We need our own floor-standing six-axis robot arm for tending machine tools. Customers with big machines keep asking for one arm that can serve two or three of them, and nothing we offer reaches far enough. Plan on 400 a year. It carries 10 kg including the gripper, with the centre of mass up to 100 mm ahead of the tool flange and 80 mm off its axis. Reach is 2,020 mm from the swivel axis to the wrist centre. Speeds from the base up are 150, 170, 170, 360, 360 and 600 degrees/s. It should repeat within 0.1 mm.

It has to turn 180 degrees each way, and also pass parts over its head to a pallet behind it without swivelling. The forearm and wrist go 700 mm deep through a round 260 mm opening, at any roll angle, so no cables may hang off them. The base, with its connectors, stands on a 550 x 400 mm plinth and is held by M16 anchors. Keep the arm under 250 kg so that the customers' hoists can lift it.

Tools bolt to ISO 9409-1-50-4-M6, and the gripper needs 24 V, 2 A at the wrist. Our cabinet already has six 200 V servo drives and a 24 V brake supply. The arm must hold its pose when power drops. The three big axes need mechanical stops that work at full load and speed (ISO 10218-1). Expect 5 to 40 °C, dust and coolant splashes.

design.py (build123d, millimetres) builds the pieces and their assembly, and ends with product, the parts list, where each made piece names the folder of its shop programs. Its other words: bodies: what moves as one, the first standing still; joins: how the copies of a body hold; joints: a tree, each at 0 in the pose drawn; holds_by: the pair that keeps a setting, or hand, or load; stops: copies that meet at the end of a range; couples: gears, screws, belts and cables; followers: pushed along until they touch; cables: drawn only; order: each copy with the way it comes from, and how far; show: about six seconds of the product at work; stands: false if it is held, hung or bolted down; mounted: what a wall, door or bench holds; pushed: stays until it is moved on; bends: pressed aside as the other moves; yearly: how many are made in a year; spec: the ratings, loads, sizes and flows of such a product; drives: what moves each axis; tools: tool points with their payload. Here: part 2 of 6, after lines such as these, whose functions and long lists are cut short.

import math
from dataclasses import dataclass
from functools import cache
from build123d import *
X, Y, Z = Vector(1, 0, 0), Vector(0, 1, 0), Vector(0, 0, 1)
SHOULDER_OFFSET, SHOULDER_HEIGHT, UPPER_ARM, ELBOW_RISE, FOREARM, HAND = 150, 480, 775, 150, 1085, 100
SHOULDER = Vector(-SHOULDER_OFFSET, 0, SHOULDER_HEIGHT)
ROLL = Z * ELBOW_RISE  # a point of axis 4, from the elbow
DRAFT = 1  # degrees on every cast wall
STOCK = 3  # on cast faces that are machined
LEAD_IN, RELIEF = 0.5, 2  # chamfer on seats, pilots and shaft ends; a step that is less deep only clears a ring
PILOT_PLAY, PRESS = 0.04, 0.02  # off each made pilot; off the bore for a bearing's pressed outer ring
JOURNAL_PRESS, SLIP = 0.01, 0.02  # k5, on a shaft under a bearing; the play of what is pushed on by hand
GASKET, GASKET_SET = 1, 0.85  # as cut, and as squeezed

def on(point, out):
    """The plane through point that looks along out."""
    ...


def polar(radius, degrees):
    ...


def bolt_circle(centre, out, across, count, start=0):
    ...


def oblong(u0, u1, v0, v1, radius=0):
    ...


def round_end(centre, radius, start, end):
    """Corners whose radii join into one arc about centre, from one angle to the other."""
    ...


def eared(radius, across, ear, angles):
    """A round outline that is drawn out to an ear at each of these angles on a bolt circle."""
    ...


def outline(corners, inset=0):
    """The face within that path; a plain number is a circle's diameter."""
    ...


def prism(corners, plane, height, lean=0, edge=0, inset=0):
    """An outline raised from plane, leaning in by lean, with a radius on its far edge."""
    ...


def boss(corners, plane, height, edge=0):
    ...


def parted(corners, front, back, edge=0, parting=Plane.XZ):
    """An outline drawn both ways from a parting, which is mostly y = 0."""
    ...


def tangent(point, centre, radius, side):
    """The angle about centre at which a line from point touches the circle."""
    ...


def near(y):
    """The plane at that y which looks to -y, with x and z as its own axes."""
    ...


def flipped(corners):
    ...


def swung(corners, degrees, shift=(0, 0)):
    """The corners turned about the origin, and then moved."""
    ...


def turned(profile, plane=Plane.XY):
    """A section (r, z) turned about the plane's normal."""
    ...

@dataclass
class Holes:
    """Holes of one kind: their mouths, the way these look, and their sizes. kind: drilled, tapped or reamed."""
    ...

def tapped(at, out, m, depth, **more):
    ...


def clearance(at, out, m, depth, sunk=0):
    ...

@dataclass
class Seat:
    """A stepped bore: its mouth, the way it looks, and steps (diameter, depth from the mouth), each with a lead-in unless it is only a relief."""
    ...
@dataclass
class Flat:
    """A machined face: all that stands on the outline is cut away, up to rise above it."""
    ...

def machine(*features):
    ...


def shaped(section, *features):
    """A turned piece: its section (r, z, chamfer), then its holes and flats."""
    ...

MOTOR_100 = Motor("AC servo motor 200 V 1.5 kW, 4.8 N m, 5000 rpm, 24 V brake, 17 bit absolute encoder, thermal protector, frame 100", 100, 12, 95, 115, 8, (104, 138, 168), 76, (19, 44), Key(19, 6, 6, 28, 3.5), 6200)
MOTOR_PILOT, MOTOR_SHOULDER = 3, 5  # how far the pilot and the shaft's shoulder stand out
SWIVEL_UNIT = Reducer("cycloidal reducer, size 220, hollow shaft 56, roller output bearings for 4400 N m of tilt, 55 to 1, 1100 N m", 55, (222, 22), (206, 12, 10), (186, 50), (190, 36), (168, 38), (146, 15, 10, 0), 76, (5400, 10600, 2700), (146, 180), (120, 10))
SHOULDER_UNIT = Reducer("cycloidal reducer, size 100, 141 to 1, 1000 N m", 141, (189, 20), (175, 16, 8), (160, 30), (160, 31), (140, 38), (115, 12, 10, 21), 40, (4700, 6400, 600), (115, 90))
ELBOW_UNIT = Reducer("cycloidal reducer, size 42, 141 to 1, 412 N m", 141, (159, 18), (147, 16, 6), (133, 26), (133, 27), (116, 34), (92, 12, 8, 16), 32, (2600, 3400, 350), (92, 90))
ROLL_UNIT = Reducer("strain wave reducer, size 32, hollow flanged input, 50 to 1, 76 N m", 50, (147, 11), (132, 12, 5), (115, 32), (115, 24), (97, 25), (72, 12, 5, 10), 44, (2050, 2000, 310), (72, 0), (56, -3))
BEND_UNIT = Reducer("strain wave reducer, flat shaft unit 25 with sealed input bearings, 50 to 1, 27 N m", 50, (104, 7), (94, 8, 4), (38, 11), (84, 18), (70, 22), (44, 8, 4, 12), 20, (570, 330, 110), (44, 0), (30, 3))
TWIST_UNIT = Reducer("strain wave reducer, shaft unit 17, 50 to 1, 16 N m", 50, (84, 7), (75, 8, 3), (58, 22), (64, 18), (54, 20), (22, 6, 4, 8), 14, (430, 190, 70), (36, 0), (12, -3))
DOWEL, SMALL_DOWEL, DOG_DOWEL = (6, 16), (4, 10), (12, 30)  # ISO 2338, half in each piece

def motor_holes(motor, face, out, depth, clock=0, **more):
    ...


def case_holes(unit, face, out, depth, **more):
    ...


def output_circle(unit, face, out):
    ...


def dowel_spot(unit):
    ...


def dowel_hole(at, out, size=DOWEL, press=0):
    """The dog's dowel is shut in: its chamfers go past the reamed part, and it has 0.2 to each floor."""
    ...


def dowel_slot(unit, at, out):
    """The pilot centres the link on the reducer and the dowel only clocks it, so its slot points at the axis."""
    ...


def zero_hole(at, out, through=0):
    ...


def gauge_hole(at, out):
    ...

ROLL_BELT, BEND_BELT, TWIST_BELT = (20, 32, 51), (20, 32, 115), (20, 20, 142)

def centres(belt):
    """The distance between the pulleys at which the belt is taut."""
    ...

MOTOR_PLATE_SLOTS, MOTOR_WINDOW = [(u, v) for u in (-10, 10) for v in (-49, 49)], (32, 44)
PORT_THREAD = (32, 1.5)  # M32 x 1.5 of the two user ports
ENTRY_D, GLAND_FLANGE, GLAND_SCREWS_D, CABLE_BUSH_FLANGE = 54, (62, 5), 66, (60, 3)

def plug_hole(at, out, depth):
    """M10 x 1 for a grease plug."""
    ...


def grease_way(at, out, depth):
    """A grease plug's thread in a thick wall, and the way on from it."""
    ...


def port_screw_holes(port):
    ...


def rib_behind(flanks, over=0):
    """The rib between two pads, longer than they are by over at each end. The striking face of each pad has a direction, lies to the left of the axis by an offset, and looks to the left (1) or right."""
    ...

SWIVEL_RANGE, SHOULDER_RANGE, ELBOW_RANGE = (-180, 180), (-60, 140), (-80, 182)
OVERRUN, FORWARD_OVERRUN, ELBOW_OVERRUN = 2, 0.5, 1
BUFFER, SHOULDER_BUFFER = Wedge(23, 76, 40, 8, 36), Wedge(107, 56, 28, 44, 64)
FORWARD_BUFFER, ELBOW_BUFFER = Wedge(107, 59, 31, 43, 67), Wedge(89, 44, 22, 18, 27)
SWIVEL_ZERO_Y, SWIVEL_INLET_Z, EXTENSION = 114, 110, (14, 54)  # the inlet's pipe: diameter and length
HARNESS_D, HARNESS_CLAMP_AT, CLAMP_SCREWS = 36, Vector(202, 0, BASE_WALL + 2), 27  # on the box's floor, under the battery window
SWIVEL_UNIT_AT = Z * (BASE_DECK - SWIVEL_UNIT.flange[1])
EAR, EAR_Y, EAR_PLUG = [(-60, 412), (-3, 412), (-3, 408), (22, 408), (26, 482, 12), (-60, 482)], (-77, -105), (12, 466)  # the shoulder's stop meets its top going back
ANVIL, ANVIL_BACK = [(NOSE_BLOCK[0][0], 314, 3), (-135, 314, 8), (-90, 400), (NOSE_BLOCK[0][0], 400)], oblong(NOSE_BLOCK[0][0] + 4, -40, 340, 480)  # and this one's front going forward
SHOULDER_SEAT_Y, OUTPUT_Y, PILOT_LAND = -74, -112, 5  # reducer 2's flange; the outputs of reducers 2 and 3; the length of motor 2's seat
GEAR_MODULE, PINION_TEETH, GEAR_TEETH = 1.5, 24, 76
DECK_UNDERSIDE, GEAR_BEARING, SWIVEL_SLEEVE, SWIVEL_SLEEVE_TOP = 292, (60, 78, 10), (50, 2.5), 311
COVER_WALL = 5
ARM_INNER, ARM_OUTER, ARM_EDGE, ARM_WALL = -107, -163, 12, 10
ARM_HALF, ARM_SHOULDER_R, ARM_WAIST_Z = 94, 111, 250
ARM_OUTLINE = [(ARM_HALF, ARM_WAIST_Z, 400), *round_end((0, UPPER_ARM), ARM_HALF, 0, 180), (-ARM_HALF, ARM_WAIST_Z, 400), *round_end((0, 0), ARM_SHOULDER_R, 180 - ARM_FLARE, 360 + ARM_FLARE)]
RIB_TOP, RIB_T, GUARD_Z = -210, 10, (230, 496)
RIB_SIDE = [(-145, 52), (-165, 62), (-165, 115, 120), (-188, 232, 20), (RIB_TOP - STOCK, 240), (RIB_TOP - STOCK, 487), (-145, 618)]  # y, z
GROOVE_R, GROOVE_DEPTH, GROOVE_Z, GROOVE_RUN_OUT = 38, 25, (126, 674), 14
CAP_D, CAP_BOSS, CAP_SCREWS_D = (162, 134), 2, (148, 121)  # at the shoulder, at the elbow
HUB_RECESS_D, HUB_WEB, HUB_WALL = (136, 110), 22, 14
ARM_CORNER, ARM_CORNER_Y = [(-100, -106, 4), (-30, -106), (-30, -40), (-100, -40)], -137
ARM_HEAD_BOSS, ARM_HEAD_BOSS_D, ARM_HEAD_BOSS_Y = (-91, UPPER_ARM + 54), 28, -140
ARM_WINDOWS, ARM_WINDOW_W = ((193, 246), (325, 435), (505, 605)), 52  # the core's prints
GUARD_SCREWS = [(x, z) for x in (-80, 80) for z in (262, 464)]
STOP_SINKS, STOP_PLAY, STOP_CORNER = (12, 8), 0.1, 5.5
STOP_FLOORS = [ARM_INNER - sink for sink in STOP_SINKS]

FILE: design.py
SHOULDER_FLANKS = [(FORWARD_BUFFER, 270 - SHOULDER_RANGE[1] - FORWARD_OVERRUN, ANVIL[0][0] - SHOULDER.X, 1), (SHOULDER_BUFFER, OVERRUN - SHOULDER_RANGE[0], EAR[-1][1] - SHOULDER.Z, -1)]
SHOULDER_STOP_RIB = rib_behind(SHOULDER_FLANKS, 2)
SHOULDER_STOP_FOOT, SHOULDER_STOP_SCREWS = oblong(-47, 47, 110, 183, STOP_CORNER), [(34, 124), (34, 169), (-37, 120), (-22, 160)]
# The elbow's is a foot with a tapered web; u runs out from axis 3.
ELBOW_STOP_WAY, ELBOW_STOP_HALF, ELBOW_STOP_FOOT_T = 264, 28, 11
ELBOW_BUFFER_R = ELBOW_BUFFER.start + ELBOW_BUFFER.length / 2
ELBOW_FLANKS = [(ELBOW_BUFFER, side * (OVERRUN - ELBOW_OVERRUN), side * ELBOW_STOP_HALF, side) for side in (-1, 1)]
ELBOW_STOP_FOOT = oblong(ELBOW_BUFFER_R - 40, ELBOW_BUFFER_R + 40, -ELBOW_STOP_HALF, ELBOW_STOP_HALF, STOP_CORNER)
ELBOW_STOP_SCREWS = [(ELBOW_BUFFER_R + u, v) for u in (-30, 30) for v in (-18, 18)]
ARM_STOPS = (SHOULDER_STOP_FOOT, swung(ELBOW_STOP_FOOT, ELBOW_STOP_WAY, (0, UPPER_ARM)))

HUBS = (Vector(), Z * UPPER_ARM)
ARM_STOP_SEATS = [Flat(Y * floor, Y, flipped(corners), ARM_INNER - floor) for corners, floor in zip(ARM_STOPS, STOP_FLOORS)]
ARM_STOP_HOLES = [tapped([Vector(x, floor, z) for x, z in spots], Y, 8, 15) for spots, floor in zip((SHOULDER_STOP_SCREWS, swung(ELBOW_STOP_SCREWS, ELBOW_STOP_WAY, (0, UPPER_ARM))), STOP_FLOORS)]
ARM_PILOTS = [Seat(hub + Y * ARM_INNER, Y, [(unit.output[0], ARM_INNER - OUTPUT_Y)]) for hub, unit in zip(HUBS, (SHOULDER_UNIT, ELBOW_UNIT))]
ARM_BOLTS = [clearance(output_circle(unit, hub + Y * OUTPUT_Y, Y), Y, unit.output_bolts[2], HUB_WEB + STOCK) for hub, unit in zip(HUBS, (SHOULDER_UNIT, ELBOW_UNIT))]
ARM_DOWELS = [dowel_slot(unit, hub + Vector(0, OUTPUT_Y, dowel_spot(unit).Y), Y) for hub, unit in zip(HUBS, (SHOULDER_UNIT, ELBOW_UNIT))]
ARM_BOLT_FACES = [Flat(hub + Y * (OUTPUT_Y - HUB_WEB), -Y, d - 2) for hub, d in zip(HUBS, HUB_RECESS_D)]
ARM_CAP_FACES = [Flat(hub + Y * (ARM_OUTER - CAP_BOSS), -Y, d + 4) for hub, d in zip(HUBS, CAP_D)]
ARM_CAP_HOLES = [tapped(bolt_circle(face.at, -Y, d, 3, 90), -Y, 4, 8) for face, d in zip(ARM_CAP_FACES, CAP_SCREWS_D)]
ARM_RIB_FACES = [Flat(Vector(x, RIB_TOP, sum(GUARD_Z) / 2), -Y, oblong(-14, 14, -150, 150, 10)) for x in (-83, 83)]
ARM_GUARD_HOLES = tapped([Vector(x, RIB_TOP, z) for x, z in GUARD_SCREWS], -Y, 5, 10)
ARM_HEAD_HOLE = zero_hole(Vector(ARM_HEAD_BOSS[0], ARM_INNER, ARM_HEAD_BOSS[1]), Y, ARM_INNER - ARM_HEAD_BOSS_Y)
ARM_FIXTURE_HOLES = clearance([Vector(0, ARM_INNER, z) for z in (255, 290, 455, 490)], Y, 6, ARM_INNER - ARM_OUTER - GROOVE_DEPTH + 1)  # for the fixture's screws, under the guard
ARM_ACCESS_HOLES = tapped([face.at for face in ARM_BOLT_FACES], -Y, 16, HUB_WEB, fine=1.5, through=True)  # grease goes in here, and each motor's draw bolt comes out


@cache
def arm_body():
    inner, thick = near(ARM_INNER), ARM_INNER - ARM_OUTER
    with BuildPart() as ribs:
        add(boss(ARM_OUTLINE, inner, ARM_INNER - RIB_TOP + STOCK))
        add(prism(ARM_OUTLINE, inner, 120, -DRAFT, inset=RIB_T + 3), mode=Mode.SUBTRACT)
        add(prism(RIB_SIDE, Plane.YZ.offset(-150), 300), mode=Mode.INTERSECT)
    with BuildPart() as groove:
        add(prism(2 * GROOVE_R, on(Y * (ARM_OUTER + GROOVE_DEPTH - GROOVE_R), Z), UPPER_ARM))
        (low, high), top, floor = GROOVE_Z, ARM_OUTER - 1, ARM_OUTER + GROOVE_DEPTH + 1
        add(prism([(top, low), (floor, low + GROOVE_RUN_OUT), (floor, high - GROOVE_RUN_OUT), (top, high)], Plane.YZ.offset(-50), 100), mode=Mode.INTERSECT)
    with BuildPart() as body:
        add(boss(ARM_OUTLINE, inner, thick, ARM_EDGE))
        add(ribs.part)
        add(groove.part, mode=Mode.SUBTRACT)
        for x, z in GUARD_SCREWS:
            add(boss(19, on(Vector(x, ARM_OUTER + ARM_EDGE, z), -Y), ARM_OUTER + ARM_EDGE - RIB_TOP + STOCK))
        add(boss(ARM_CORNER, inner, ARM_INNER - ARM_CORNER_Y))
        add(boss([(-ARM_HALF - 3, UPPER_ARM - 60, 3), (-70, UPPER_ARM - 60), (-70, ARM_HEAD_BOSS[1]), (-ARM_HALF - 3, ARM_HEAD_BOSS[1])], inner, ARM_INNER - ARM_HEAD_BOSS_Y - 3))
        add(boss(ARM_HEAD_BOSS_D, on(Vector(ARM_HEAD_BOSS[0], ARM_INNER, ARM_HEAD_BOSS[1]), -Y), ARM_INNER - ARM_HEAD_BOSS_Y, 2))
        for hub, cap, recess in zip(HUBS, CAP_D, HUB_RECESS_D):
            add(boss(cap, on(hub + Y * (ARM_OUTER + 1), -Y), 1 + CAP_BOSS + STOCK))
            add(prism(recess, on(hub + Y * (OUTPUT_Y - HUB_WEB - STOCK), -Y), 40, -DRAFT), mode=Mode.SUBTRACT)
    return body.part


@cache
def arm_room():
    """The core round the groove, the two hubs and the stops' seats, with its prints through the inner wall."""
    low, high = GROOVE_Z
    with BuildPart() as room:
        add(prism(ARM_OUTLINE, near(ARM_INNER - ARM_WALL), ARM_INNER - ARM_OUTER - 2 * ARM_WALL, edge=4, inset=ARM_WALL + 1))
        add(prism(2 * GROOVE_R + 2 * ARM_WALL - 2, on(Vector(0, ARM_OUTER + GROOVE_DEPTH - GROOVE_R, low - ARM_WALL), Z), high - low + 2 * ARM_WALL), mode=Mode.SUBTRACT)
        for hub, recess, stop in zip(HUBS, HUB_RECESS_D, ARM_STOPS):
            add(prism(recess + 2 * HUB_WALL, on(hub + Y * ARM_INNER, -Y), ARM_INNER - ARM_OUTER), mode=Mode.SUBTRACT)
            add(prism(stop, near(ARM_INNER), ARM_INNER - ARM_OUTER, inset=-ARM_WALL), mode=Mode.SUBTRACT)
        for start, end in ARM_WINDOWS:
            add(boss(oblong(-ARM_WINDOW_W / 2, ARM_WINDOW_W / 2, -end, -start, ARM_WINDOW_W / 2), on(Y * (ARM_INNER - ARM_WALL - 2), Y), ARM_WALL + 32))
    return room.part


@cache
def make_upper_arm():
    with BuildPart() as arm:
        add(arm_body())
        add(arm_room(), mode=Mode.SUBTRACT)
        machine(*ARM_PILOTS, *ARM_BOLTS, *ARM_DOWELS, ARM_FIXTURE_HOLES, *ARM_STOP_SEATS, *ARM_STOP_HOLES)
        machine(*ARM_BOLT_FACES, *ARM_CAP_FACES, *ARM_CAP_HOLES, *ARM_RIB_FACES, ARM_GUARD_HOLES, ARM_HEAD_HOLE, ARM_ACCESS_HOLES)
    return arm.part


# ---------------------------------------------------------------- elbow housing: origin on axis 3

ELBOW_HALF, ELBOW_R, ELBOW_FRONT, ELBOW_BACK, ELBOW_TOP, ELBOW_SHOULDER_R = 78, 90, -210, -34, 256, 44
ELBOW_BROW, ELBOW_BROW_Z, ELBOW_CHIN, ELBOW_BELLY_R, ELBOW_WALL = -194, 244, (-190, 58), 14, 9
ELBOW_RING_D, ELBOW_RING_ROOT, ELBOW_RING_Y, ROLL_RING_D, ROLL_SEAT = 175, -58, -103, 153, -224
ELBOW_SEAT_Y, ELBOW_MOTOR_Y, ELBOW_POCKET_D, ELBOW_COVER_Y = -78, -24, 142, 76
MOTOR_DRUM_R, MOTOR_EARS_D, MOTOR_EARS = 79, 167, (55, 175, 250, 325)  # the drum round the motor
# The motor's sockets look forward and up, where a notch in the far wall and a hood on the cover make room for its plugs
MOTOR_CLOCK, HOOD_HALF, HOOD_R, HOOD_H, NOTCH_R, HOOD_RIM = 30, 27, 87, 62, 93, 10
HOOD_WAY = 180 + MOTOR_CLOCK
MOTOR_DRUM = eared(MOTOR_DRUM_R, MOTOR_EARS_D, 6.5, MOTOR_EARS)
MOTOR_FLANGE = [*MOTOR_DRUM[:4], *swung([(NOTCH_R + HOOD_RIM, side * (HOOD_HALF + 6), 24) for side in (-1, 1)], HOOD_WAY), *MOTOR_DRUM[6:]]
PLUG_NOTCH = swung(oblong(40, NOTCH_R, -HOOD_HALF, HOOD_HALF, 14), HOOD_WAY)
TOP_BOSS_X, TOP_BOSS_Y, TOP_BOSS_Z, TOP_BOSS_W = (-152, -82), 53, 263, 22
ELBOW_PAD_BACK, ELBOW_PORT, ELBOW_PLUGS = -95, (-167, 197), [(-198, 128, -90), (-106, 59, -102)]  # x, z and the y of the boss's face
# The two lugs meet the arm's stop. Each face has a direction, and its lug lies to the left (1) or right of that; then the lug's width and the y of its root.
ELBOW_LUGS = [(ELBOW_STOP_WAY + ELBOW_RANGE[1] + OVERRUN - 360, 1, 24, -78.5), (ELBOW_STOP_WAY + ELBOW_RANGE[0] - OVERRUN, -1, 20, -62)]
ELBOW_LUG_REACH, ELBOW_LUG_Y, ELBOW_ZERO_BOSS = (66, 132), -102, 20
ELBOW_LUG_WEB, ELBOW_LUG_WEB_H = [(-35, 60), (-35, 128), (-52, 128, 4), (-76, 52)], 14  # ties the upper lug to the wall
UPPER_BRACKET_AT, UPPER_BRACKET_ANGLE, UPPER_BRACKET_W = Vector(-147, -81, 125), -38, 70
ROLL_BEARING, WRIST_SOCKETS, WRIST_SOCKET_THREAD, ELBOW_BACK_WALL = (35, 47, 7), [(-48, 152), (48, 152)], (25, 1.5), 14  # the sockets for power and for signals: y, z
SHAFT_GUARD, SHAFT_GUARD_X, SHAFT_GUARD_BOSS = (48, 2), (-171, -43), (57, -66)  # keeps the cables off the roll shaft; its boss's diameter and end
HAND_HOLE, HAND_PAD, HAND_SEAT = oblong(-165, -85, 108, 220, 10), oblong(-177, -73, 96, 232, 10), oblong(-178, -72, 95, 233, 10)  # on the far side, for the plugs
HAND_SCREWS = [(x, z) for x in (-170, -80) for z in (103, 164, 225)]
ROLL_MOTOR_AT = ROLL + Vector(ELBOW_BACK, 0, centres(ROLL_BELT))
REAR_COVER_SCREWS = [(-20, 250), (20, 250), (-66, 108), (66, 108)]  # y, z
UPPER_FOOT = Plane(UPPER_BRACKET_AT, x_dir=Plane.XZ.from_local_coords(polar(1, UPPER_BRACKET_ANGLE)), z_dir=-Y)
UPPER_NOTCH, UPPER_SCREWS_X, UPPER_FOOT_L = 28, 51, 59  # along the bracket to the cables' way, to its screws and to its toes

ELBOW_RING_FACE = Flat(Y * ELBOW_RING_Y, -Y, ELBOW_RING_D + 4)
ELBOW_UNIT_SEAT = Seat(ELBOW_RING_FACE.at, -Y, [(ELBOW_UNIT.flange[0] + 3, ELBOW_SEAT_Y - ELBOW_RING_Y), (ELBOW_UNIT.back[0], ELBOW_SEAT_Y - ELBOW_RING_Y + ELBOW_UNIT.back[1] + 4), (MOTOR_100.pilot, ELBOW_MOTOR_Y - ELBOW_RING_Y + STOCK + 1)])
ELBOW_UNIT_HOLES = case_holes(ELBOW_UNIT, Y * ELBOW_SEAT_Y, -Y, 14)
ELBOW_PORT_HOLE = tapped([Vector(ELBOW_PORT[0], -ELBOW_HALF, ELBOW_PORT[1])], -Y, PORT_THREAD[0], ELBOW_WALL, fine=PORT_THREAD[1], through=True)
ELBOW_PORT_SCREWS = port_screw_holes(ELBOW_PORT_HOLE)
ELBOW_ZERO_HOLE = zero_hole(Vector(ARM_HEAD_BOSS[0], ELBOW_LUG_Y, ARM_HEAD_BOSS[1] - UPPER_ARM), -Y)
ELBOW_PLUG_HOLES = [tapped([Vector(x, y, z)], -Y, 8, 13) for x, z, y in ELBOW_PLUGS]
ELBOW_BRACKET_HOLES = tapped([UPPER_FOOT.from_local_coords((UPPER_SCREWS_X, v)) for v in (-CLAMP_SCREWS, CLAMP_SCREWS)], -Y, 5, 12, through=True)
ELBOW_WINDOW = Seat(UPPER_FOOT.from_local_coords((UPPER_NOTCH, 0)), -Y, [(CABLE_BUSH_FLANGE[0] + 0.4, CABLE_BUSH_FLANGE[1]), (ENTRY_D, 14)], lead_in=False)
ELBOW_GREASE_WAY = grease_way(Vector(MOTOR_DRUM_R + 1, -36, 0), X, MOTOR_DRUM_R + 2 - MOTOR_100.pilot / 2)  # the outlet
ELBOW_COVER_FACE = Flat(Y * ELBOW_COVER_Y, Y, 2 * (NOTCH_R + HOOD_RIM + 4))
ELBOW_COVER_HOLES = tapped([bolt_circle(Y * ELBOW_COVER_Y, Y, MOTOR_EARS_D, 1, angle)[0] for angle in MOTOR_EARS], Y, 4, 11)
ELBOW_MOTOR_FACE = Flat(Y * ELBOW_MOTOR_Y, Y, ELBOW_POCKET_D - 3)
ELBOW_MOTOR_HOLES = motor_holes(MOTOR_100, Y * ELBOW_MOTOR_Y, Y, 15, MOTOR_CLOCK)
ELBOW_FRONT_FACE = Flat(ROLL + X * ROLL_SEAT, -X, ROLL_RING_D + 4, 2 * STOCK + 2)
ELBOW_ROLL_BORE = Seat(ELBOW_FRONT_FACE.at, -X, [(ROLL_UNIT.back[0], 30)])
ELBOW_ROLL_HOLES = case_holes(ROLL_UNIT, ELBOW_FRONT_FACE.at, -X, 12)
ELBOW_BACK_FACE = Flat(X * ELBOW_BACK, X, oblong(-ELBOW_HALF - 0.3, 92, 93, 272, 10), STOCK + 2)
ELBOW_BEARING = Seat(ROLL + X * ELBOW_BACK, X, [(ROLL_BEARING[1] + SLIP, ELBOW_BACK - SHAFT_GUARD_BOSS[1])])  # the outer ring floats; bored in line with the reducer's seat
ELBOW_GUARD_SEAT = Seat(ROLL + X * SHAFT_GUARD_BOSS[1], -X, [(SHAFT_GUARD[0] + 0.3, SHAFT_GUARD_X[1] - SHAFT_GUARD_BOSS[1])], lead_in=False)
ELBOW_HAND_FACE = Flat(Y * ELBOW_COVER_Y, Y, flipped(HAND_SEAT))
ELBOW_HAND_HOLES = tapped([Vector(x, ELBOW_COVER_Y, z) for x, z in HAND_SCREWS], Y, 4, 11, through=True)
ELBOW_PLATE_HOLES = tapped([ROLL_MOTOR_AT + Vector(0, v, u) for u, v in MOTOR_PLATE_SLOTS], X, 4, 14, through=True)
ELBOW_SOCKET_HOLES = Holes([Vector(ELBOW_BACK, y, z) for y, z in WRIST_SOCKETS], X, WRIST_SOCKET_THREAD[0] + 0.5, ELBOW_BACK_WALL, through=True)
ELBOW_REAR_HOLES = tapped([Vector(ELBOW_BACK, y, z) for y, z in REAR_COVER_SCREWS], X, 4, 9)
ELBOW_TOP_FACES = [Flat(Vector(x, 0, TOP_BOSS_Z), Z, oblong(-14, 14, -76, 76, 10), STOCK + 2) for x in TOP_BOSS_X]
ELBOW_TOP_RELIEFS = [Flat(Vector(x, 0, TOP_BOSS_Z - 3), Z, oblong(-22, 22, 10 - TOP_BOSS_Y, TOP_BOSS_Y - 10, 10), 3) for x in TOP_BOSS_X]
ELBOW_TOP_HOLES = tapped([Vector(x, y, TOP_BOSS_Z) for x in TOP_BOSS_X for y in (-TOP_BOSS_Y, TOP_BOSS_Y)], Z, 8, 12)


def elbow_section(half, top, radius):
    """Across the forearm's axis: a roof with draft between two round shoulders."""
    eave = top - half * math.tan(math.radians(DRAFT))
    return [(-half, -100), (half, -100), (half, eave, radius), (0, top), (-half, eave, radius)]


def elbow_side():
    """The housing as seen along axis 3, without its drum."""
    back, belly = ELBOW_BACK + STOCK + 1, polar(MOTOR_DRUM_R, tangent(ELBOW_CHIN, (0, 0), MOTOR_DRUM_R, 1))
    return [(back, 290), (ELBOW_BROW + 30, 290), (ELBOW_BROW, ELBOW_TOP), (ELBOW_BROW, ELBOW_BROW_Z), (ELBOW_FRONT, ELBOW_BROW_Z), (ELBOW_FRONT, 70), (*ELBOW_CHIN, 30), belly, (back, belly[1] / 2)]

@cache
def elbow_body():
    with BuildPart() as body:
        add(parted(elbow_side(), ELBOW_HALF, ELBOW_HALF))
        sides = body.faces().filter_by(Axis.Y)
        fillet([edge for edge in sides.edges() if edge.center().Z < 70 and edge.center().X < -ELBOW_R], ELBOW_BELLY_R)
        add(prism(elbow_section(ELBOW_HALF, ELBOW_TOP, ELBOW_SHOULDER_R), Plane.YZ.offset(-250), 400), mode=Mode.INTERSECT)
        add(boss(2 * MOTOR_DRUM_R + 2, Plane.XZ, ELBOW_HALF))
        add(prism(MOTOR_DRUM, on(Vector(), Y), ELBOW_HALF, DRAFT, inset=-1))
        add(boss(oblong(ELBOW_FRONT, ELBOW_PAD_BACK, 170, ELBOW_BROW_Z), Plane.XZ, ELBOW_HALF))
        with BuildPart():
            add(prism(ROLL_RING_D, on(ROLL + X * (ELBOW_FRONT + 6), -X), 30))
            add(parted(oblong(ROLL_SEAT - STOCK - 1, 0, 0, 300), 100, 100), mode=Mode.INTERSECT)
        add(boss(ELBOW_RING_D, near(ELBOW_RING_ROOT), STOCK + ELBOW_RING_ROOT - ELBOW_RING_Y))
        for x in TOP_BOSS_X:
            add(parted(oblong(x - TOP_BOSS_W / 2, x + TOP_BOSS_W / 2, 228, TOP_BOSS_Z + STOCK + 1, 9), TOP_BOSS_Y + 11, TOP_BOSS_Y + 11, 7))
        add(boss(ELBOW_LUG_WEB, near(2 - ELBOW_HALF), ELBOW_LUG_WEB_H + 2))
        for way, side, width, root in ELBOW_LUGS:
            add(boss(swung(oblong(*ELBOW_LUG_REACH, side * ELBOW_STOP_HALF, side * (ELBOW_STOP_HALF + width), 4), way), near(root), root - ELBOW_LUG_Y))
        add(boss(ELBOW_ZERO_BOSS, on(ELBOW_ZERO_HOLE.at[0] - Y * (ELBOW_HALF - 2 + ELBOW_LUG_Y), -Y), 2 - ELBOW_HALF - ELBOW_LUG_Y))
        add(boss(flipped(HAND_PAD), on(Y * (ELBOW_HALF - 12), Y), 12))
        for x, z, y in ELBOW_PLUGS:
            add(boss(20, on(Vector(x, 2 - ELBOW_HALF, z), -Y), 2 - ELBOW_HALF - y, 2))
        add(boss(oblong(-4, UPPER_FOOT_L + 2, -UPPER_BRACKET_W / 2 - 1, UPPER_BRACKET_W / 2 + 1, 4), UPPER_FOOT.offset(-5), 5))
        (outer, seat), (inner, floor), _ = ELBOW_UNIT_SEAT.steps  # the reducer's room is drawn by the pattern
        add(turned([(0, 5), (outer / 2 - STOCK, 5), (outer / 2 - STOCK - 1, STOCK - seat), (inner / 2 - STOCK, STOCK - seat), (inner / 2 - STOCK - 1, STOCK - floor), (0, STOCK - floor)], on(ELBOW_RING_FACE.at, -Y)), mode=Mode.SUBTRACT)
    return body.part


@cache
def elbow_room():
    """The core, with its prints through the front, the back and the far side."""
    half, top, front, back = ELBOW_HALF - ELBOW_WALL, ELBOW_TOP - ELBOW_WALL, ELBOW_FRONT + 14, ELBOW_BACK - ELBOW_BACK_WALL
    with BuildPart() as room:
        add(prism([(back, top + 10), (front + 40, top + 10), (front + 14, top - 14), (front, top - 14, 5), (front, 78, 5), (ELBOW_CHIN[0] + 6, ELBOW_CHIN[1] + 8, 10), (-61, -39), (back, -39)], near(half), 2 * half))
        add(prism(elbow_section(half, top, ELBOW_SHOULDER_R - ELBOW_WALL), Plane.YZ.offset(-250), 400), mode=Mode.INTERSECT)
        add(prism(2 * ELBOW_R - 4, near(ELBOW_MOTOR_Y + STOCK), 100), mode=Mode.SUBTRACT)
        add(prism(SHAFT_GUARD_BOSS[0], on(ELBOW_GUARD_SEAT.at, X), ELBOW_BACK - SHAFT_GUARD_BOSS[1]), mode=Mode.SUBTRACT)
        add(prism(ROLL_BEARING[1] - 2 * STOCK, on(ELBOW_GUARD_SEAT.at, X), -SHAFT_GUARD_BOSS[1]))  # the bearing's boss is cast hollow
        add(boss(flipped(HAND_HOLE), on(Y * (half - 10), Y), 50))
        add(prism(ELBOW_POCKET_D, on(Y * (ELBOW_MOTOR_Y + STOCK), Y), ELBOW_HALF - ELBOW_MOTOR_Y - STOCK))
        add(boss(ELBOW_POCKET_D, on(Y * ELBOW_HALF, Y), 30))
        add(boss(PLUG_NOTCH, on(Y * (half - 10), Y), 40))
        add(turned([(0, -36), (ROLL_UNIT.back[0] / 2 - STOCK, -36), (ROLL_UNIT.back[0] / 2 - STOCK, 36), (0, 40)], on(ROLL + X * ROLL_SEAT, -X)))
        add(parted(oblong(back - 5, 0, ROLL_MOTOR_AT.Z - MOTOR_WINDOW[0] - 1, ROLL_MOTOR_AT.Z + MOTOR_WINDOW[0] + 1), MOTOR_WINDOW[1], MOTOR_WINDOW[1]))
    return room.part


@cache
def make_elbow_housing():
    with BuildPart() as housing:
        add(elbow_body())
        add(elbow_room(), mode=Mode.SUBTRACT)
        machine(ELBOW_RING_FACE, ELBOW_UNIT_SEAT, ELBOW_UNIT_HOLES, ELBOW_PORT_HOLE, ELBOW_PORT_SCREWS, ELBOW_ZERO_HOLE, *ELBOW_PLUG_HOLES, ELBOW_BRACKET_HOLES, ELBOW_WINDOW)
        machine(ELBOW_HAND_FACE, ELBOW_HAND_HOLES, ELBOW_COVER_FACE, ELBOW_COVER_HOLES, ELBOW_MOTOR_FACE, ELBOW_MOTOR_HOLES, *ELBOW_GREASE_WAY, ELBOW_FRONT_FACE, ELBOW_ROLL_BORE, ELBOW_ROLL_HOLES)
        machine(ELBOW_BACK_FACE, ELBOW_BEARING, ELBOW_GUARD_SEAT, ELBOW_PLATE_HOLES, ELBOW_SOCKET_HOLES, ELBOW_REAR_HOLES, *ELBOW_TOP_FACES, *ELBOW_TOP_RELIEFS, ELBOW_TOP_HOLES)
    return housing.part


# The rear cover lies in its own frame: x across the forearm, y up from axis 3, z to the rear.
REAR_FLANGE, REAR_FLANGE_T = [(-77, 96, 10), (77, 96, 10), (77, 255, 43), (-77, 255, 43)], 14
REAR_HOOD = [(10, 73, 127, 238), (29, 72, 128, 236), (48, 71, 129, 232), (65, 69.5, 130.5, 224), (78, 67, 132.5, 212), (85, 62, 136, 196)]  # z, half width, bottom, top
REAR_BULGE_D, REAR_BULGE_H, REAR_WALL, REAR_BULGE_ON = 100, 82, 4, on(Vector(0, ELBOW_RISE, -STOCK), Z)
REAR_PLATE_ROOM = [(-58, 178, 3), (58, 178, 3), (58, 231, 3), (44, 245, 3), (-44, 245, 3), (-58, 231, 3)]
REAR_COVER_FACE = Flat(Vector(), -Z, flipped(REAR_FLANGE))
REAR_COVER_HOLES = clearance([Vector(y, z, 0) for y, z in REAR_COVER_SCREWS], -Z, 4, REAR_FLANGE_T)


def rear_hood(wall):
    rows = [(-STOCK, *REAR_HOOD[0][1:]), *REAR_HOOD[1:]] if wall else REAR_HOOD
    with BuildPart() as hood:
        loft([Plane.XY.offset(z - wall * k / len(rows) * (k > 0)) * outline([(-half, low, 10), (half, low, 10), (half, high, 24), (-half, high, 24)], wall) for k, (z, half, low, high) in enumerate(rows)])
    return hood.part


@cache
def rear_cover_body():
    with BuildPart() as cover:
        add(boss(REAR_FLANGE, Plane.XY.offset(-STOCK), REAR_FLANGE_T + STOCK))
        add(rear_hood(0))
        add(boss(REAR_BULGE_D, REAR_BULGE_ON, REAR_BULGE_H + STOCK, 14))
    return cover.part


@cache
def rear_cover_room():
    with BuildPart() as room:
        add(rear_hood(REAR_WALL))
        add(boss(REAR_BULGE_D - 2 * REAR_WALL, REAR_BULGE_ON, REAR_BULGE_H + STOCK - REAR_WALL, 10))
        add(boss(REAR_PLATE_ROOM, Plane.XY.offset(-STOCK), REAR_FLANGE_T + STOCK - REAR_WALL))
    return room.part


@cache
def make_rear_cover():
    with BuildPart() as cover:
        add(rear_cover_body())
        add(rear_cover_room(), mode=Mode.SUBTRACT)
        machine(REAR_COVER_FACE, REAR_COVER_HOLES)
    return cover.part


MOTOR_COVER, MOTOR_FLANGE_T = [(0, -STOCK), (77.6, -STOCK), (77, 30, 60), (68, 80, 20), (0, 80)], 7
MOTOR_COVER_ROOM = [(0, -STOCK), (73, -STOCK), (72.4, 30, 55), (64, 75, 15), (0, 75)]
MOTOR_COVER_FACE = Flat(Vector(), -Z, ELBOW_COVER_FACE.corners)
MOTOR_COVER_HOLES = clearance([on(Y * ELBOW_COVER_Y, Y).to_local_coords(p) for p in ELBOW_COVER_HOLES.at], -Z, 4, MOTOR_FLANGE_T)


def hood(wall):
    return boss(swung(oblong(30, HOOD_R + wall, -HOOD_HALF - wall, HOOD_HALF + wall, 14 + wall), HOOD_WAY), Plane.XY.offset(-STOCK), HOOD_H + STOCK + wall, 6 + wall)


def motor_cover_body():
    with BuildPart() as cover:
        add(boss(MOTOR_FLANGE, Plane.XY.offset(-STOCK), MOTOR_FLANGE_T + STOCK))
        add(turned(MOTOR_COVER))
        add(hood(COVER_WALL))
    return cover.part


def motor_cover_room():
    with BuildPart() as room:
        add(turned(MOTOR_COVER_ROOM))
        add(hood(0))
    return room.part


@cache
def make_motor_cover():
    with BuildPart() as cover:
        add(motor_cover_body())
        add(motor_cover_room(), mode=Mode.SUBTRACT)
        machine(MOTOR_COVER_FACE, MOTOR_COVER_HOLES)
    return cover.part


# ---------------------------------------------------------------- forearm tube: origin in its root face, z toward the wrist

COLLAR_D, COLLAR_SKIRT_D, COLLAR_L, HUB_D, HUB_L = 150, 153, 23, 134, 29
FORK_ROOT = 365  # from the wrist centre
TUBE_START = ROLL_SEAT - ROLL_UNIT.output[1] - HUB_L  # from the elbow
TUBE_D, TUBE_WALL, TUBE_BLEND, TUBE_L = 95, 7, 5, FOREARM - FORK_ROOT + TUBE_START
TUBE_FLANGE_T, TUBE_PLATE, TUBE_PLATE_T, TUBE_BOLTS_D = 14, (140, 134), 17, 116
TUBE_PILOT, TUBE_SPIGOT, TUBE_MOUTH = (86, 4), (84, 4), 70
WRIST_BOLTS, WRIST_DOWEL = [(y, z) for y in (-57, 57) for z in (-52, 52)], (0, 55)  # a driver passes outside the root flange
TUBE_LAND_D, TUBE_ACCESS_D = 104, 11  # both flanges are faced behind, in to this diameter; the holes in the plate for the root screws' driver

TUBE_ROOT_FACE = Flat(Vector(), -Z, HUB_D + 4, 2 * STOCK + 1)
TUBE_ROOT_SEAT = Seat(Vector(), -Z, [(TUBE_PILOT[0], TUBE_PILOT[1] + 0.5)])
TUBE_ROOT_HOLES = clearance(bolt_circle(Vector(), -Z, TUBE_BOLTS_D, 8, 22.5), -Z, 6, TUBE_FLANGE_T)
TUBE_BACK_FACES = [Flat(Z * TUBE_FLANGE_T, Z, TUBE_LAND_D, 2 * STOCK), Flat(Z * (TUBE_L - TUBE_PLATE_T), -Z, TUBE_LAND_D, 2 * STOCK)]
TUBE_ROOT_DOWEL = dowel_hole(Y * TUBE_BOLTS_D / 2, -Z)
TUBE_END_FACE = Flat(Z * (TUBE_L + TUBE_SPIGOT[1]), Z, TUBE_SPIGOT[0] + 10, 2 * STOCK)
TUBE_END_SPIGOT = Flat(Z * TUBE_L, Z, TUBE_SPIGOT[0] - PILOT_PLAY, TUBE_SPIGOT[1] + STOCK + 1)
TUBE_END_HOLES = clearance([Vector(y, z, TUBE_L) for y, z in WRIST_BOLTS], Z, 8, TUBE_PLATE_T)
TUBE_ACCESS_HOLES = Holes([at + Z * TUBE_L for at in TUBE_ROOT_HOLES.at], Z, TUBE_ACCESS_D, TUBE_PLATE_T, through=True)
TUBE_END_DOWEL = dowel_hole(Vector(*WRIST_DOWEL, TUBE_L), Z)


def around(flat, width):
    """What is cut away round a spigot that stands on the flat."""
    radius, height = flat.corners / 2, flat.rise
    return turned([(radius, 0), (radius + width, 0), (radius + width, height), (radius, height)], on(flat.at, flat.out))


@cache
def tube_body():
    radius, (wide, high), neck, end = TUBE_D / 2, TUBE_PLATE, TUBE_L - TUBE_PLATE_T - STOCK, TUBE_L + TUBE_SPIGOT[1] + STOCK + 1
    with BuildPart() as body:
        add(prism(HUB_D, Plane.XY.offset(-2 * STOCK), TUBE_FLANGE_T + 4 * STOCK))
        add(parted(oblong(-HUB_D, HUB_D, -STOCK - 1, TUBE_FLANGE_T + STOCK), HUB_D, HUB_D), mode=Mode.INTERSECT)
        add(turned([(0, 0), (radius + 5, 0), (radius + 5, TUBE_FLANGE_T), (radius, TUBE_FLANGE_T + STOCK + 3, TUBE_BLEND), (radius, neck - 3, TUBE_BLEND), (radius + 5, neck + 2), (radius - 1, TUBE_L), (radius - 1, end + 1), (0, end + 1)]))
        add(parted(oblong(-wide / 2 - 1, wide / 2 + 1, neck, TUBE_L + STOCK + 1), high / 2, high / 2))
        add(parted(oblong(-wide, wide, -3 * STOCK, end), high, high), mode=Mode.INTERSECT)
    return body.part


@cache
def tube_room():
    bore, mouth = TUBE_D / 2 - TUBE_WALL, TUBE_MOUTH / 2
    return turned([(0, -44), (bore - 1, -40), (bore - 1, 10), (bore, 20), (bore, TUBE_L - 40), (mouth, TUBE_L - 20), (mouth, TUBE_L + 44), (0, TUBE_L + 48)])


@cache
def make_forearm_tube():
    with BuildPart() as tube:
        add(tube_body())
        add(tube_room(), mode=Mode.SUBTRACT)
        machine(TUBE_ROOT_FACE, TUBE_ROOT_SEAT, TUBE_ROOT_HOLES, TUBE_ROOT_DOWEL, TUBE_END_FACE)
        for flat in (TUBE_END_SPIGOT, *TUBE_BACK_FACES):
            add(around(flat, 60), mode=Mode.SUBTRACT)
        chamfer(tube.faces().sort_by(Axis.Z)[-1].outer_wire().edges(), LEAD_IN)
        machine(TUBE_END_HOLES, TUBE_ACCESS_HOLES, TUBE_END_DOWEL)
    return tube.part


# ---------------------------------------------------------------- wrist fork: origin at the wrist centre

FORK_R, FORK_NOSE_X, FORK_HALF, FORK_GAP, FORK_GAP_END, FORK_RIM, FORK_EDGE = 72, 5, 77, 52, 172, 10, 6
SIDE_COVER_END, SIDE_COVER_H, SIDE_COVER_EDGE, SIDE_COVER_WALL = 359, 19, 16, 4
SIDE_COVER = [(SIDE_COVER_END, -FORK_R, 18), (SIDE_COVER_END, FORK_R, 18), *round_end((FORK_NOSE_X, 0), FORK_R, 90, 270)]
SIDE_SCREW_R, SIDE_SCREW_SEAT, SIDE_SCREW_WAYS = FORK_R - FORK_RIM / 2, 7, (140, 90, 90, 0)  # the ways in which the rim looks at each pair
NOSE_SCREW = tuple(X * FORK_NOSE_X + Vector(*polar(SIDE_SCREW_R, SIDE_SCREW_WAYS[0])))[:2]
SIDE_SCREWS = [(x, side * z) for x, z in (NOSE_SCREW, (80, SIDE_SCREW_R), (220, SIDE_SCREW_R), (SIDE_COVER_END - FORK_RIM / 2, 44)) for side in (-1, 1)]
LID, LID_Z, LID_T = oblong(193, 340, -50, 50, 5), 75, 12
LID_MOUTH, LID_SCREWS, LID_FITTINGS = (208, 325, 36), [(x, y) for x in (200, 333) for y in (-43, 43)], [(300, -15), (300, 15)]
LID_LEDGE, LID_LEDGE_T = (50, 10), 6  # along the top lid's near side: length and width
CHEEK_FLAT = (0, 28)  # across the top of both cheeks
CHEEK_FLOOR, FORK_ROOM = 60, oblong(184, 350, -63, 63, 8)
TILT_BEARING, TILT_BEARING_Y = (80, 100, 10), -54
BEND_MOTOR_AT, TWIST_MOTOR_AT = Vector(centres(BEND_BELT), CHEEK_FLOOR, 0), Vector(centres(TWIST_BELT), -CHEEK_FLOOR, 0)

FORK_SIDES = [Flat(way * FORK_HALF, way, oblong(-FORK_R, FORK_ROOT + 5, -FORK_R - 2, FORK_R + 2)) for way in (Y, -Y)]
FORK_COVER_HOLES = [tapped([Vector(x, way.Y * FORK_HALF, z) for x, z in SIDE_SCREWS], way, 4, 10) for way in (Y, -Y)]
FORK_PLATE_FACES = [Flat(at, way, oblong(-35, 35, -59, 59, 8)) for at, way in ((BEND_MOTOR_AT, Y), (TWIST_MOTOR_AT, -Y))]
FORK_WINDOWS = [Flat(face.at - face.out * 9, face.out, oblong(-MOTOR_WINDOW[0], MOTOR_WINDOW[0], -MOTOR_WINDOW[1], MOTOR_WINDOW[1], 8), 9) for face in FORK_PLATE_FACES]
FORK_PLATE_HOLES = [tapped([face.at + Vector(u, 0, v) for u, v in MOTOR_PLATE_SLOTS], face.out, 4, CHEEK_FLOOR - FORK_GAP, through=True) for face in FORK_PLATE_FACES]
FORK_UNIT_SEAT = Seat(Y * (CHEEK_FLOOR + STOCK), Y, [(BEND_UNIT.flange[0] + 2, STOCK), (BEND_UNIT.front[0], CHEEK_FLOOR + STOCK - FORK_GAP + 1)])
FORK_UNIT_HOLES = case_holes(BEND_UNIT, Y * CHEEK_FLOOR, Y, CHEEK_FLOOR - FORK_GAP, through=True)
FORK_BEARING = Seat(-Y * (CHEEK_FLOOR + STOCK), -Y, [(TILT_BEARING[1], CHEEK_FLOOR + STOCK + TILT_BEARING_Y + 0.5), (TILT_BEARING[1] - 6, CHEEK_FLOOR + STOCK - FORK_GAP + 1.5)])  # H7: the outer ring floats
FORK_LID_FACES = [Flat(way * LID_Z, way, oblong(180, 350, -60, 60), STOCK + 2) for way in (Z, -Z)]
FORK_LID_HOLES = [tapped([Vector(x, y, way.Z * LID_Z) for x, y in LID_SCREWS], way, 4, 7) for way in (Z, -Z)]
FORK_ROOT_FACE = Flat(X * FORK_ROOT, X, oblong(-82, 82, -76, 76), STOCK + 2)
FORK_ROOT_SEAT = Seat(X * FORK_ROOT, X, [(TUBE_SPIGOT[0], TUBE_SPIGOT[1] + 0.5)])
FORK_ROOT_HOLES = tapped([Vector(FORK_ROOT, y, z) for y, z in WRIST_BOLTS], X, 8, 15)
FORK_CHEEK_FLAT = Flat(Z * (FORK_R - 1), Z, oblong(*CHEEK_FLAT, -FORK_HALF, FORK_HALF), 2)
FORK_GAUGE_HOLE = gauge_hole(Vector(0, CHEEK_FLOOR + 2, -FORK_R - 0.3), -Z)
FORK_ROOT_DOWEL = dowel_hole(Vector(FORK_ROOT, *WRIST_DOWEL), X)


@cache
def fork_body():
    grown, side, root = FORK_R + FORK_HALF * math.tan(math.radians(DRAFT)), FORK_HALF + STOCK, FORK_ROOT + STOCK + 1
    with BuildPart() as body:
        add(parted([(root, -grown), (root, grown), *round_end((FORK_NOSE_X, 0), grown, 90, 270)], side, side))
        add(parted(oblong(LID[0][0] - 1, LID[1][0] + 1, -LID_Z - STOCK - 1, LID_Z + STOCK + 1), LID[2][1], LID[2][1]))
        for way in (Y, -Y):  # the belts' rooms
            add(prism(SIDE_COVER, on(way * (CHEEK_FLOOR + STOCK), way), 20, -DRAFT, inset=FORK_RIM + 0.3), mode=Mode.SUBTRACT)
    return body.part


@cache
def fork_room():
    """The core: the gap between the cheeks and the motors' room, with their prints."""
    with BuildPart() as gap:
        add(prism([(-110, -FORK_GAP), *round_end((FORK_GAP_END - FORK_GAP, 0), FORK_GAP, -90, 90), (-110, FORK_GAP)], Plane.XY.offset(-110), 220))
        add(parted(oblong(-100, 200, -100, 100), 70, 70), mode=Mode.INTERSECT)
    with BuildPart() as room:
        add(prism(FORK_ROOM, near(FORK_GAP), 2 * FORK_GAP))
        add(parted(oblong(*LID_MOUTH[:2], -100, 100), LID_MOUTH[2], LID_MOUTH[2]))
        add(turned([(0, -20), (TUBE_MOUTH / 2 + 3, -20), (TUBE_MOUTH / 2 + 3, 30), (0, 33)], on(X * FORK_ROOT, X)))
    return gap.part, room.part


@cache
def fork_cheeks():
    with BuildPart() as cheeks:
        add(fork_body())
        add(fork_room()[0], mode=Mode.SUBTRACT)
        fillet([edge for edge in cheeks.edges() if abs(edge.center().Z) > FORK_R and FORK_NOSE_X < edge.center().X < FORK_GAP_END and abs(edge.center().Y) < FORK_GAP + 1], FORK_EDGE)
    return cheeks.part


@cache
def make_wrist_fork():
    with BuildPart() as fork:
        add(fork_cheeks())
        add(fork_room()[1], mode=Mode.SUBTRACT)
        machine(*FORK_SIDES, *FORK_COVER_HOLES, *FORK_PLATE_FACES, *FORK_WINDOWS, *FORK_PLATE_HOLES, FORK_UNIT_SEAT, FORK_UNIT_HOLES, FORK_BEARING)
        machine(*FORK_LID_FACES, *FORK_LID_HOLES, FORK_CHEEK_FLAT, FORK_GAUGE_HOLE, FORK_ROOT_FACE, FORK_ROOT_SEAT, FORK_ROOT_HOLES, FORK_ROOT_DOWEL)
    return fork.part


SIDE_COVER_FACE = Flat(Vector(), -Z, oblong(FORK_NOSE_X - FORK_R - 1, SIDE_COVER_END + 1, -FORK_R - 1, FORK_R + 1))
SIDE_COVER_HOLES = clearance([Vector(x, y, SIDE_SCREW_SEAT) for x, y in SIDE_SCREWS], Z, 4, SIDE_SCREW_SEAT)
SIDE_COVER_NOTCHES = [Flat(at, Z, [(*tuple(Vector(u, v).rotate(Axis.Z, math.copysign(way, at.Y)))[:2], r) for u, v, r in oblong(-3.8, 12, -3.8, 3.8, 3.7)], SIDE_COVER_H - SIDE_SCREW_SEAT)
                      for at, way in zip(SIDE_COVER_HOLES.at, [way for way in SIDE_SCREW_WAYS for _ in (-1, 1)])]


def side_cover_body():
    return boss(SIDE_COVER, Plane.XY.offset(-STOCK), SIDE_COVER_H + STOCK, SIDE_COVER_EDGE)


def side_cover_room():
    return prism(SIDE_COVER, Plane.XY.offset(-STOCK), SIDE_COVER_H + STOCK - SIDE_COVER_WALL, DRAFT, 6, FORK_RIM)


@cache
def make_side_cover():
    with BuildPart() as cover:
        add(side_cover_body())
        add(side_cover_room(), mode=Mode.SUBTRACT)
        machine(SIDE_COVER_FACE, *SIDE_COVER_NOTCHES, SIDE_COVER_HOLES)
    return cover.part


# ---------------------------------------------------------------- tilt housing: origin at the wrist centre

TILT_R, TILT_HALF, TILT_NOSE_D, TILT_NOSE = 50, 47, 92, -55
TILT_PAD, TILT_PAD_Z = oblong(-16, 16, -24, 24, 6), 55
TILT_BORE, TILT_FAR_WALL, TRUNNION_BOLTS_D = 56, 35, 68
TILT_OUTPUT_Y = CHEEK_FLOOR + BEND_UNIT.flange[1] - BEND_UNIT.output[1]

TILT_SIDES = [Flat(way * TILT_HALF, way, oblong(-62, 54, -54, 54), 2 * STOCK) for way in (Y, -Y)]
TILT_OUTPUT_SEAT = Seat(Y * TILT_HALF, Y, [(BEND_UNIT.output[0] + 1, TILT_HALF - TILT_OUTPUT_Y)])
TILT_OUTPUT_HOLES = clearance(output_circle(BEND_UNIT, Y * TILT_OUTPUT_Y, Y), Y, 4, TILT_OUTPUT_Y - TILT_FAR_WALL + STOCK)
TILT_SIDE_BORE = Seat(-Y * TILT_HALF, -Y, [(TILT_BORE, TILT_HALF + TILT_FAR_WALL)])
TILT_PILOT_BORE = Seat(Y * TILT_FAR_WALL, -Y, [(BEND_UNIT.pilot[0], TILT_HALF - TILT_FAR_WALL)], lead_in=False)  # bored in line with the trunnion's seat
TILT_TRUNNION_HOLES = tapped(bolt_circle(-Y * TILT_HALF, -Y, TRUNNION_BOLTS_D, 6, 30), -Y, 4, 10)
TILT_NOSE_FACE = Flat(X * TILT_NOSE, -X, TILT_NOSE_D + 6, 2 * STOCK)
TILT_NOSE_BORE = Seat(X * TILT_NOSE, -X, [(TWIST_UNIT.back[0], TWIST_UNIT.back[1] + 2)])
TILT_NOSE_HOLES = case_holes(TWIST_UNIT, X * TILT_NOSE, -X, 8)
TILT_GREASE_HOLE = plug_hole([Z * TILT_PAD_Z], Z, TILT_PAD_Z - TILT_BORE / 2 + 1)
TILT_GREASE_WAY = grease_way(-Z * TILT_R, -Z, TILT_R - TILT_BORE / 2 + 1)  # the outlet
TILT_DOWEL = dowel_hole(Vector(dowel_spot(BEND_UNIT).X, TILT_OUTPUT_Y, 0), Y, SMALL_DOWEL, PRESS / 2)  # the diamond pin is pressed in at the bench, on an anvil that stands in the side bore
TILT_GAUGE_HOLE = gauge_hole(Vector(0, TILT_FAR_WALL, -TILT_R), -Z)


@cache
def tilt_body():
    side, nose = TILT_HALF + STOCK, STOCK - TILT_NOSE
    with BuildPart() as body:
        add(prism(2 * TILT_R, near(side + 1), 2 * side + 2))
        add(prism(TILT_NOSE_D, on(Vector(), -X), nose + 1))
        add(parted(oblong(-nose, nose, -side, side), nose, nose, parting=Plane.XY), mode=Mode.INTERSECT)
        add(boss(TILT_PAD, Plane.XY.offset(40), TILT_PAD_Z - 40, 2))
    return body.part


@cache
def tilt_room():
    side, nose = TILT_BORE / 2 - STOCK, TWIST_UNIT.back[0] / 2 - 2 * STOCK
    with BuildPart() as room:
        add(turned([(0, STOCK - TILT_FAR_WALL), (side, STOCK - TILT_FAR_WALL), (side, TILT_HALF + 30), (0, TILT_HALF + 32)], on(Vector(), -Y)))
        add(turned([(0, 0), (nose, 0), (nose, 30 - TILT_NOSE), (0, 32 - TILT_NOSE)], on(Vector(), -X)))
    return room.part


@cache
def make_tilt_housing():
    with BuildPart() as housing:
        add(tilt_body())
        add(tilt_room(), mode=Mode.SUBTRACT)
        machine(*TILT_SIDES, TILT_OUTPUT_SEAT, TILT_OUTPUT_HOLES, TILT_SIDE_BORE, TILT_PILOT_BORE, TILT_TRUNNION_HOLES, TILT_NOSE_FACE, TILT_NOSE_BORE, TILT_NOSE_HOLES)
        machine(TILT_DOWEL, TILT_GREASE_HOLE, *TILT_GREASE_WAY, TILT_GAUGE_HOLE)
    return housing.part


# ---------------------------------------------------------------- gears of axis 1

PRESSURE_ANGLE, BACKLASH = 20, 0.06  # off each gear's teeth
SWIVEL_INPUT_TOP, SWIVEL_INPUT_BORE, GEAR_BORE, GEAR_PILOT, GEAR_BOLTS_D, GEAR_FACE = 98, 56, 52, (64, 3), 82, 21
GEAR_AT = SWIVEL_UNIT_AT + Z * SWIVEL_INPUT_TOP
GEAR_R, PINION_R = (GEAR_MODULE * (teeth + 2) / 2 for teeth in (GEAR_TEETH, PINION_TEETH))
GEAR_SHOULDER, GEAR_JOURNAL_R = DECK_UNDERSIDE + 0.5 - GEAR_AT.Z, (GEAR_BEARING[0] + JOURNAL_PRESS) / 2
GEAR_SECTION = [(GEAR_BORE / 2, 0.5 - GEAR_PILOT[1], LEAD_IN), ((GEAR_PILOT[0] - PILOT_PLAY) / 2, 0.5 - GEAR_PILOT[1], LEAD_IN), ((GEAR_PILOT[0] - PILOT_PLAY) / 2, 0), (GEAR_R, 0, LEAD_IN), (GEAR_R, GEAR_FACE, LEAD_IN), (GEAR_BEARING[0] / 2 + 2.5, GEAR_FACE, 1), (GEAR_BEARING[0] / 2 + 2.5, GEAR_SHOULDER),
                (GEAR_JOURNAL_R, GEAR_SHOULDER), (GEAR_JOURNAL_R, GEAR_SHOULDER + GEAR_BEARING[2], LEAD_IN), (GEAR_BORE / 2, GEAR_SHOULDER + GEAR_BEARING[2], LEAD_IN)]
GEAR_HOLES = clearance(bolt_circle(Z * GEAR_FACE, Z, GEAR_BOLTS_D, 6), Z, 6, GEAR_FACE, sunk=11)

PINION_HUB, PINION_L = (31, 19), MOTOR_100.shaft[1] - MOTOR_SHOULDER + 0.5
PINION_SECTION = [(MOTOR_100.shaft[0] / 2, 0, LEAD_IN), (PINION_HUB[0] / 2, 0, LEAD_IN), (PINION_HUB[0] / 2, PINION_HUB[1]), (PINION_R, PINION_HUB[1], LEAD_IN), (PINION_R, PINION_L, LEAD_IN), (MOTOR_100.shaft[0] / 2, PINION_L, LEAD_IN)]


def half_tooth(module, teeth, radius, backlash=BACKLASH):
    """Half the angle that an involute tooth takes at this radius."""
    pitch, pressure = module * teeth / 2, math.radians(PRESSURE_ANGLE)
    here = math.acos(min(pitch * math.cos(pressure) / radius, 1))
    return math.degrees((math.pi * module / 2 - backlash) / (2 * pitch) + math.tan(pressure) - pressure - math.tan(here) + here)


def tooth_gaps(teeth, z0, z1):
    """Cuts a spur gear's gaps; a tooth stands on +x."""
    root, tip = GEAR_MODULE * (teeth / 2 - 1.25), GEAR_MODULE * (teeth / 2 + 1.1)
    flank = [polar(r, 180 / teeth - half_tooth(GEAR_MODULE, teeth, r)) for r in (root + (tip - root) * k / 5 for k in range(6))]
    with BuildSketch() as gap:
        with BuildLine():
            for side in (flank, flipped(flank)):
                Spline(*side)
            for end in (flank[0], flank[-1]):
                Line(end, *flipped([end]))
        make_face()
    with BuildSketch(Plane.XY.offset(z0)) as gaps:
        with PolarLocations(0, teeth, 180 / teeth):
            add(gap.sketch)
    extrude(gaps.sketch, z1 - z0, dir=Z, mode=Mode.SUBTRACT)


@cache
def make_centre_gear():
    with BuildPart() as gear:
        add(shaped(GEAR_SECTION, GEAR_HOLES))
        tooth_gaps(GEAR_TEETH, 0, GEAR_FACE)
    return gear.part


@cache
def make_pinion():
    with BuildPart() as pinion:
        add(shaped(PINION_SECTION, MOTOR_100.key.way(0, PINION_L)))
        tooth_gaps(PINION_TEETH, PINION_HUB[1], PINION_L)
    return pinion.part


# ---------------------------------------------------------------- grease pan, cable sleeves and the pieces of axis 4, each along the axis

# The pan closes reducer 1 from below, with a lip seal on the sleeve. Its origin is on its gasket, with z down
PAN_TOP = SWIVEL_UNIT_AT.Z - SWIVEL_UNIT.back[1] - GASKET_SET
PAN_R, PAN_ROOM_R, PAN_PILOT_R, PAN_DEPTH, PAN_T, PAN_BOLTS = SWIVEL_UNIT.back[0] / 2, 82, SWIVEL_UNIT.output[0] / 2, 13, 19, (177, 8, 22.5)
SLEEVE_SEAL, SWIVEL_BUSH_D, SWIVEL_BUSH_FLANGE = (SWIVEL_SLEEVE[0], 65, 8), 58, 2
PAN_LEDGE, PAN_HUB = PAN_DEPTH + SLEEVE_SEAL[2] + SWIVEL_BUSH_FLANGE, (40, 33)
PAN_SECTION = [(PAN_ROOM_R, -4), (PAN_PILOT_R, -4, LEAD_IN), (PAN_PILOT_R, 0), (PAN_R, 0, LEAD_IN), (PAN_R, PAN_T, LEAD_IN), (PAN_HUB[0], PAN_T), (*PAN_HUB, 1), (SWIVEL_BUSH_D / 2, PAN_HUB[1], LEAD_IN), (SWIVEL_BUSH_D / 2, PAN_LEDGE, LEAD_IN),
               (SLEEVE_SEAL[1] / 2, PAN_LEDGE), (SLEEVE_SEAL[1] / 2, PAN_DEPTH, LEAD_IN), (PAN_ROOM_R, PAN_DEPTH)]
PAN_HOLES = clearance(bolt_circle(Z * PAN_T, Z, *PAN_BOLTS), Z, 4, PAN_T)
PAN_INLET = plug_hole([Vector(0, -PAN_R, PAN_TOP - SWIVEL_INLET_Z)], -Y, PAN_R - PAN_ROOM_R + 1)

# Where cables bend at a sleeve's mouth they lie on a flared bush. The swivel's lies under the pan's seal and is the sleeve's lower bearing
SWIVEL_BUSH_BORE, SWIVEL_BUSH_L, SWIVEL_BUSH_MOUTH = (SWIVEL_SLEEVE[0] + 0.15, 14), 22, 44
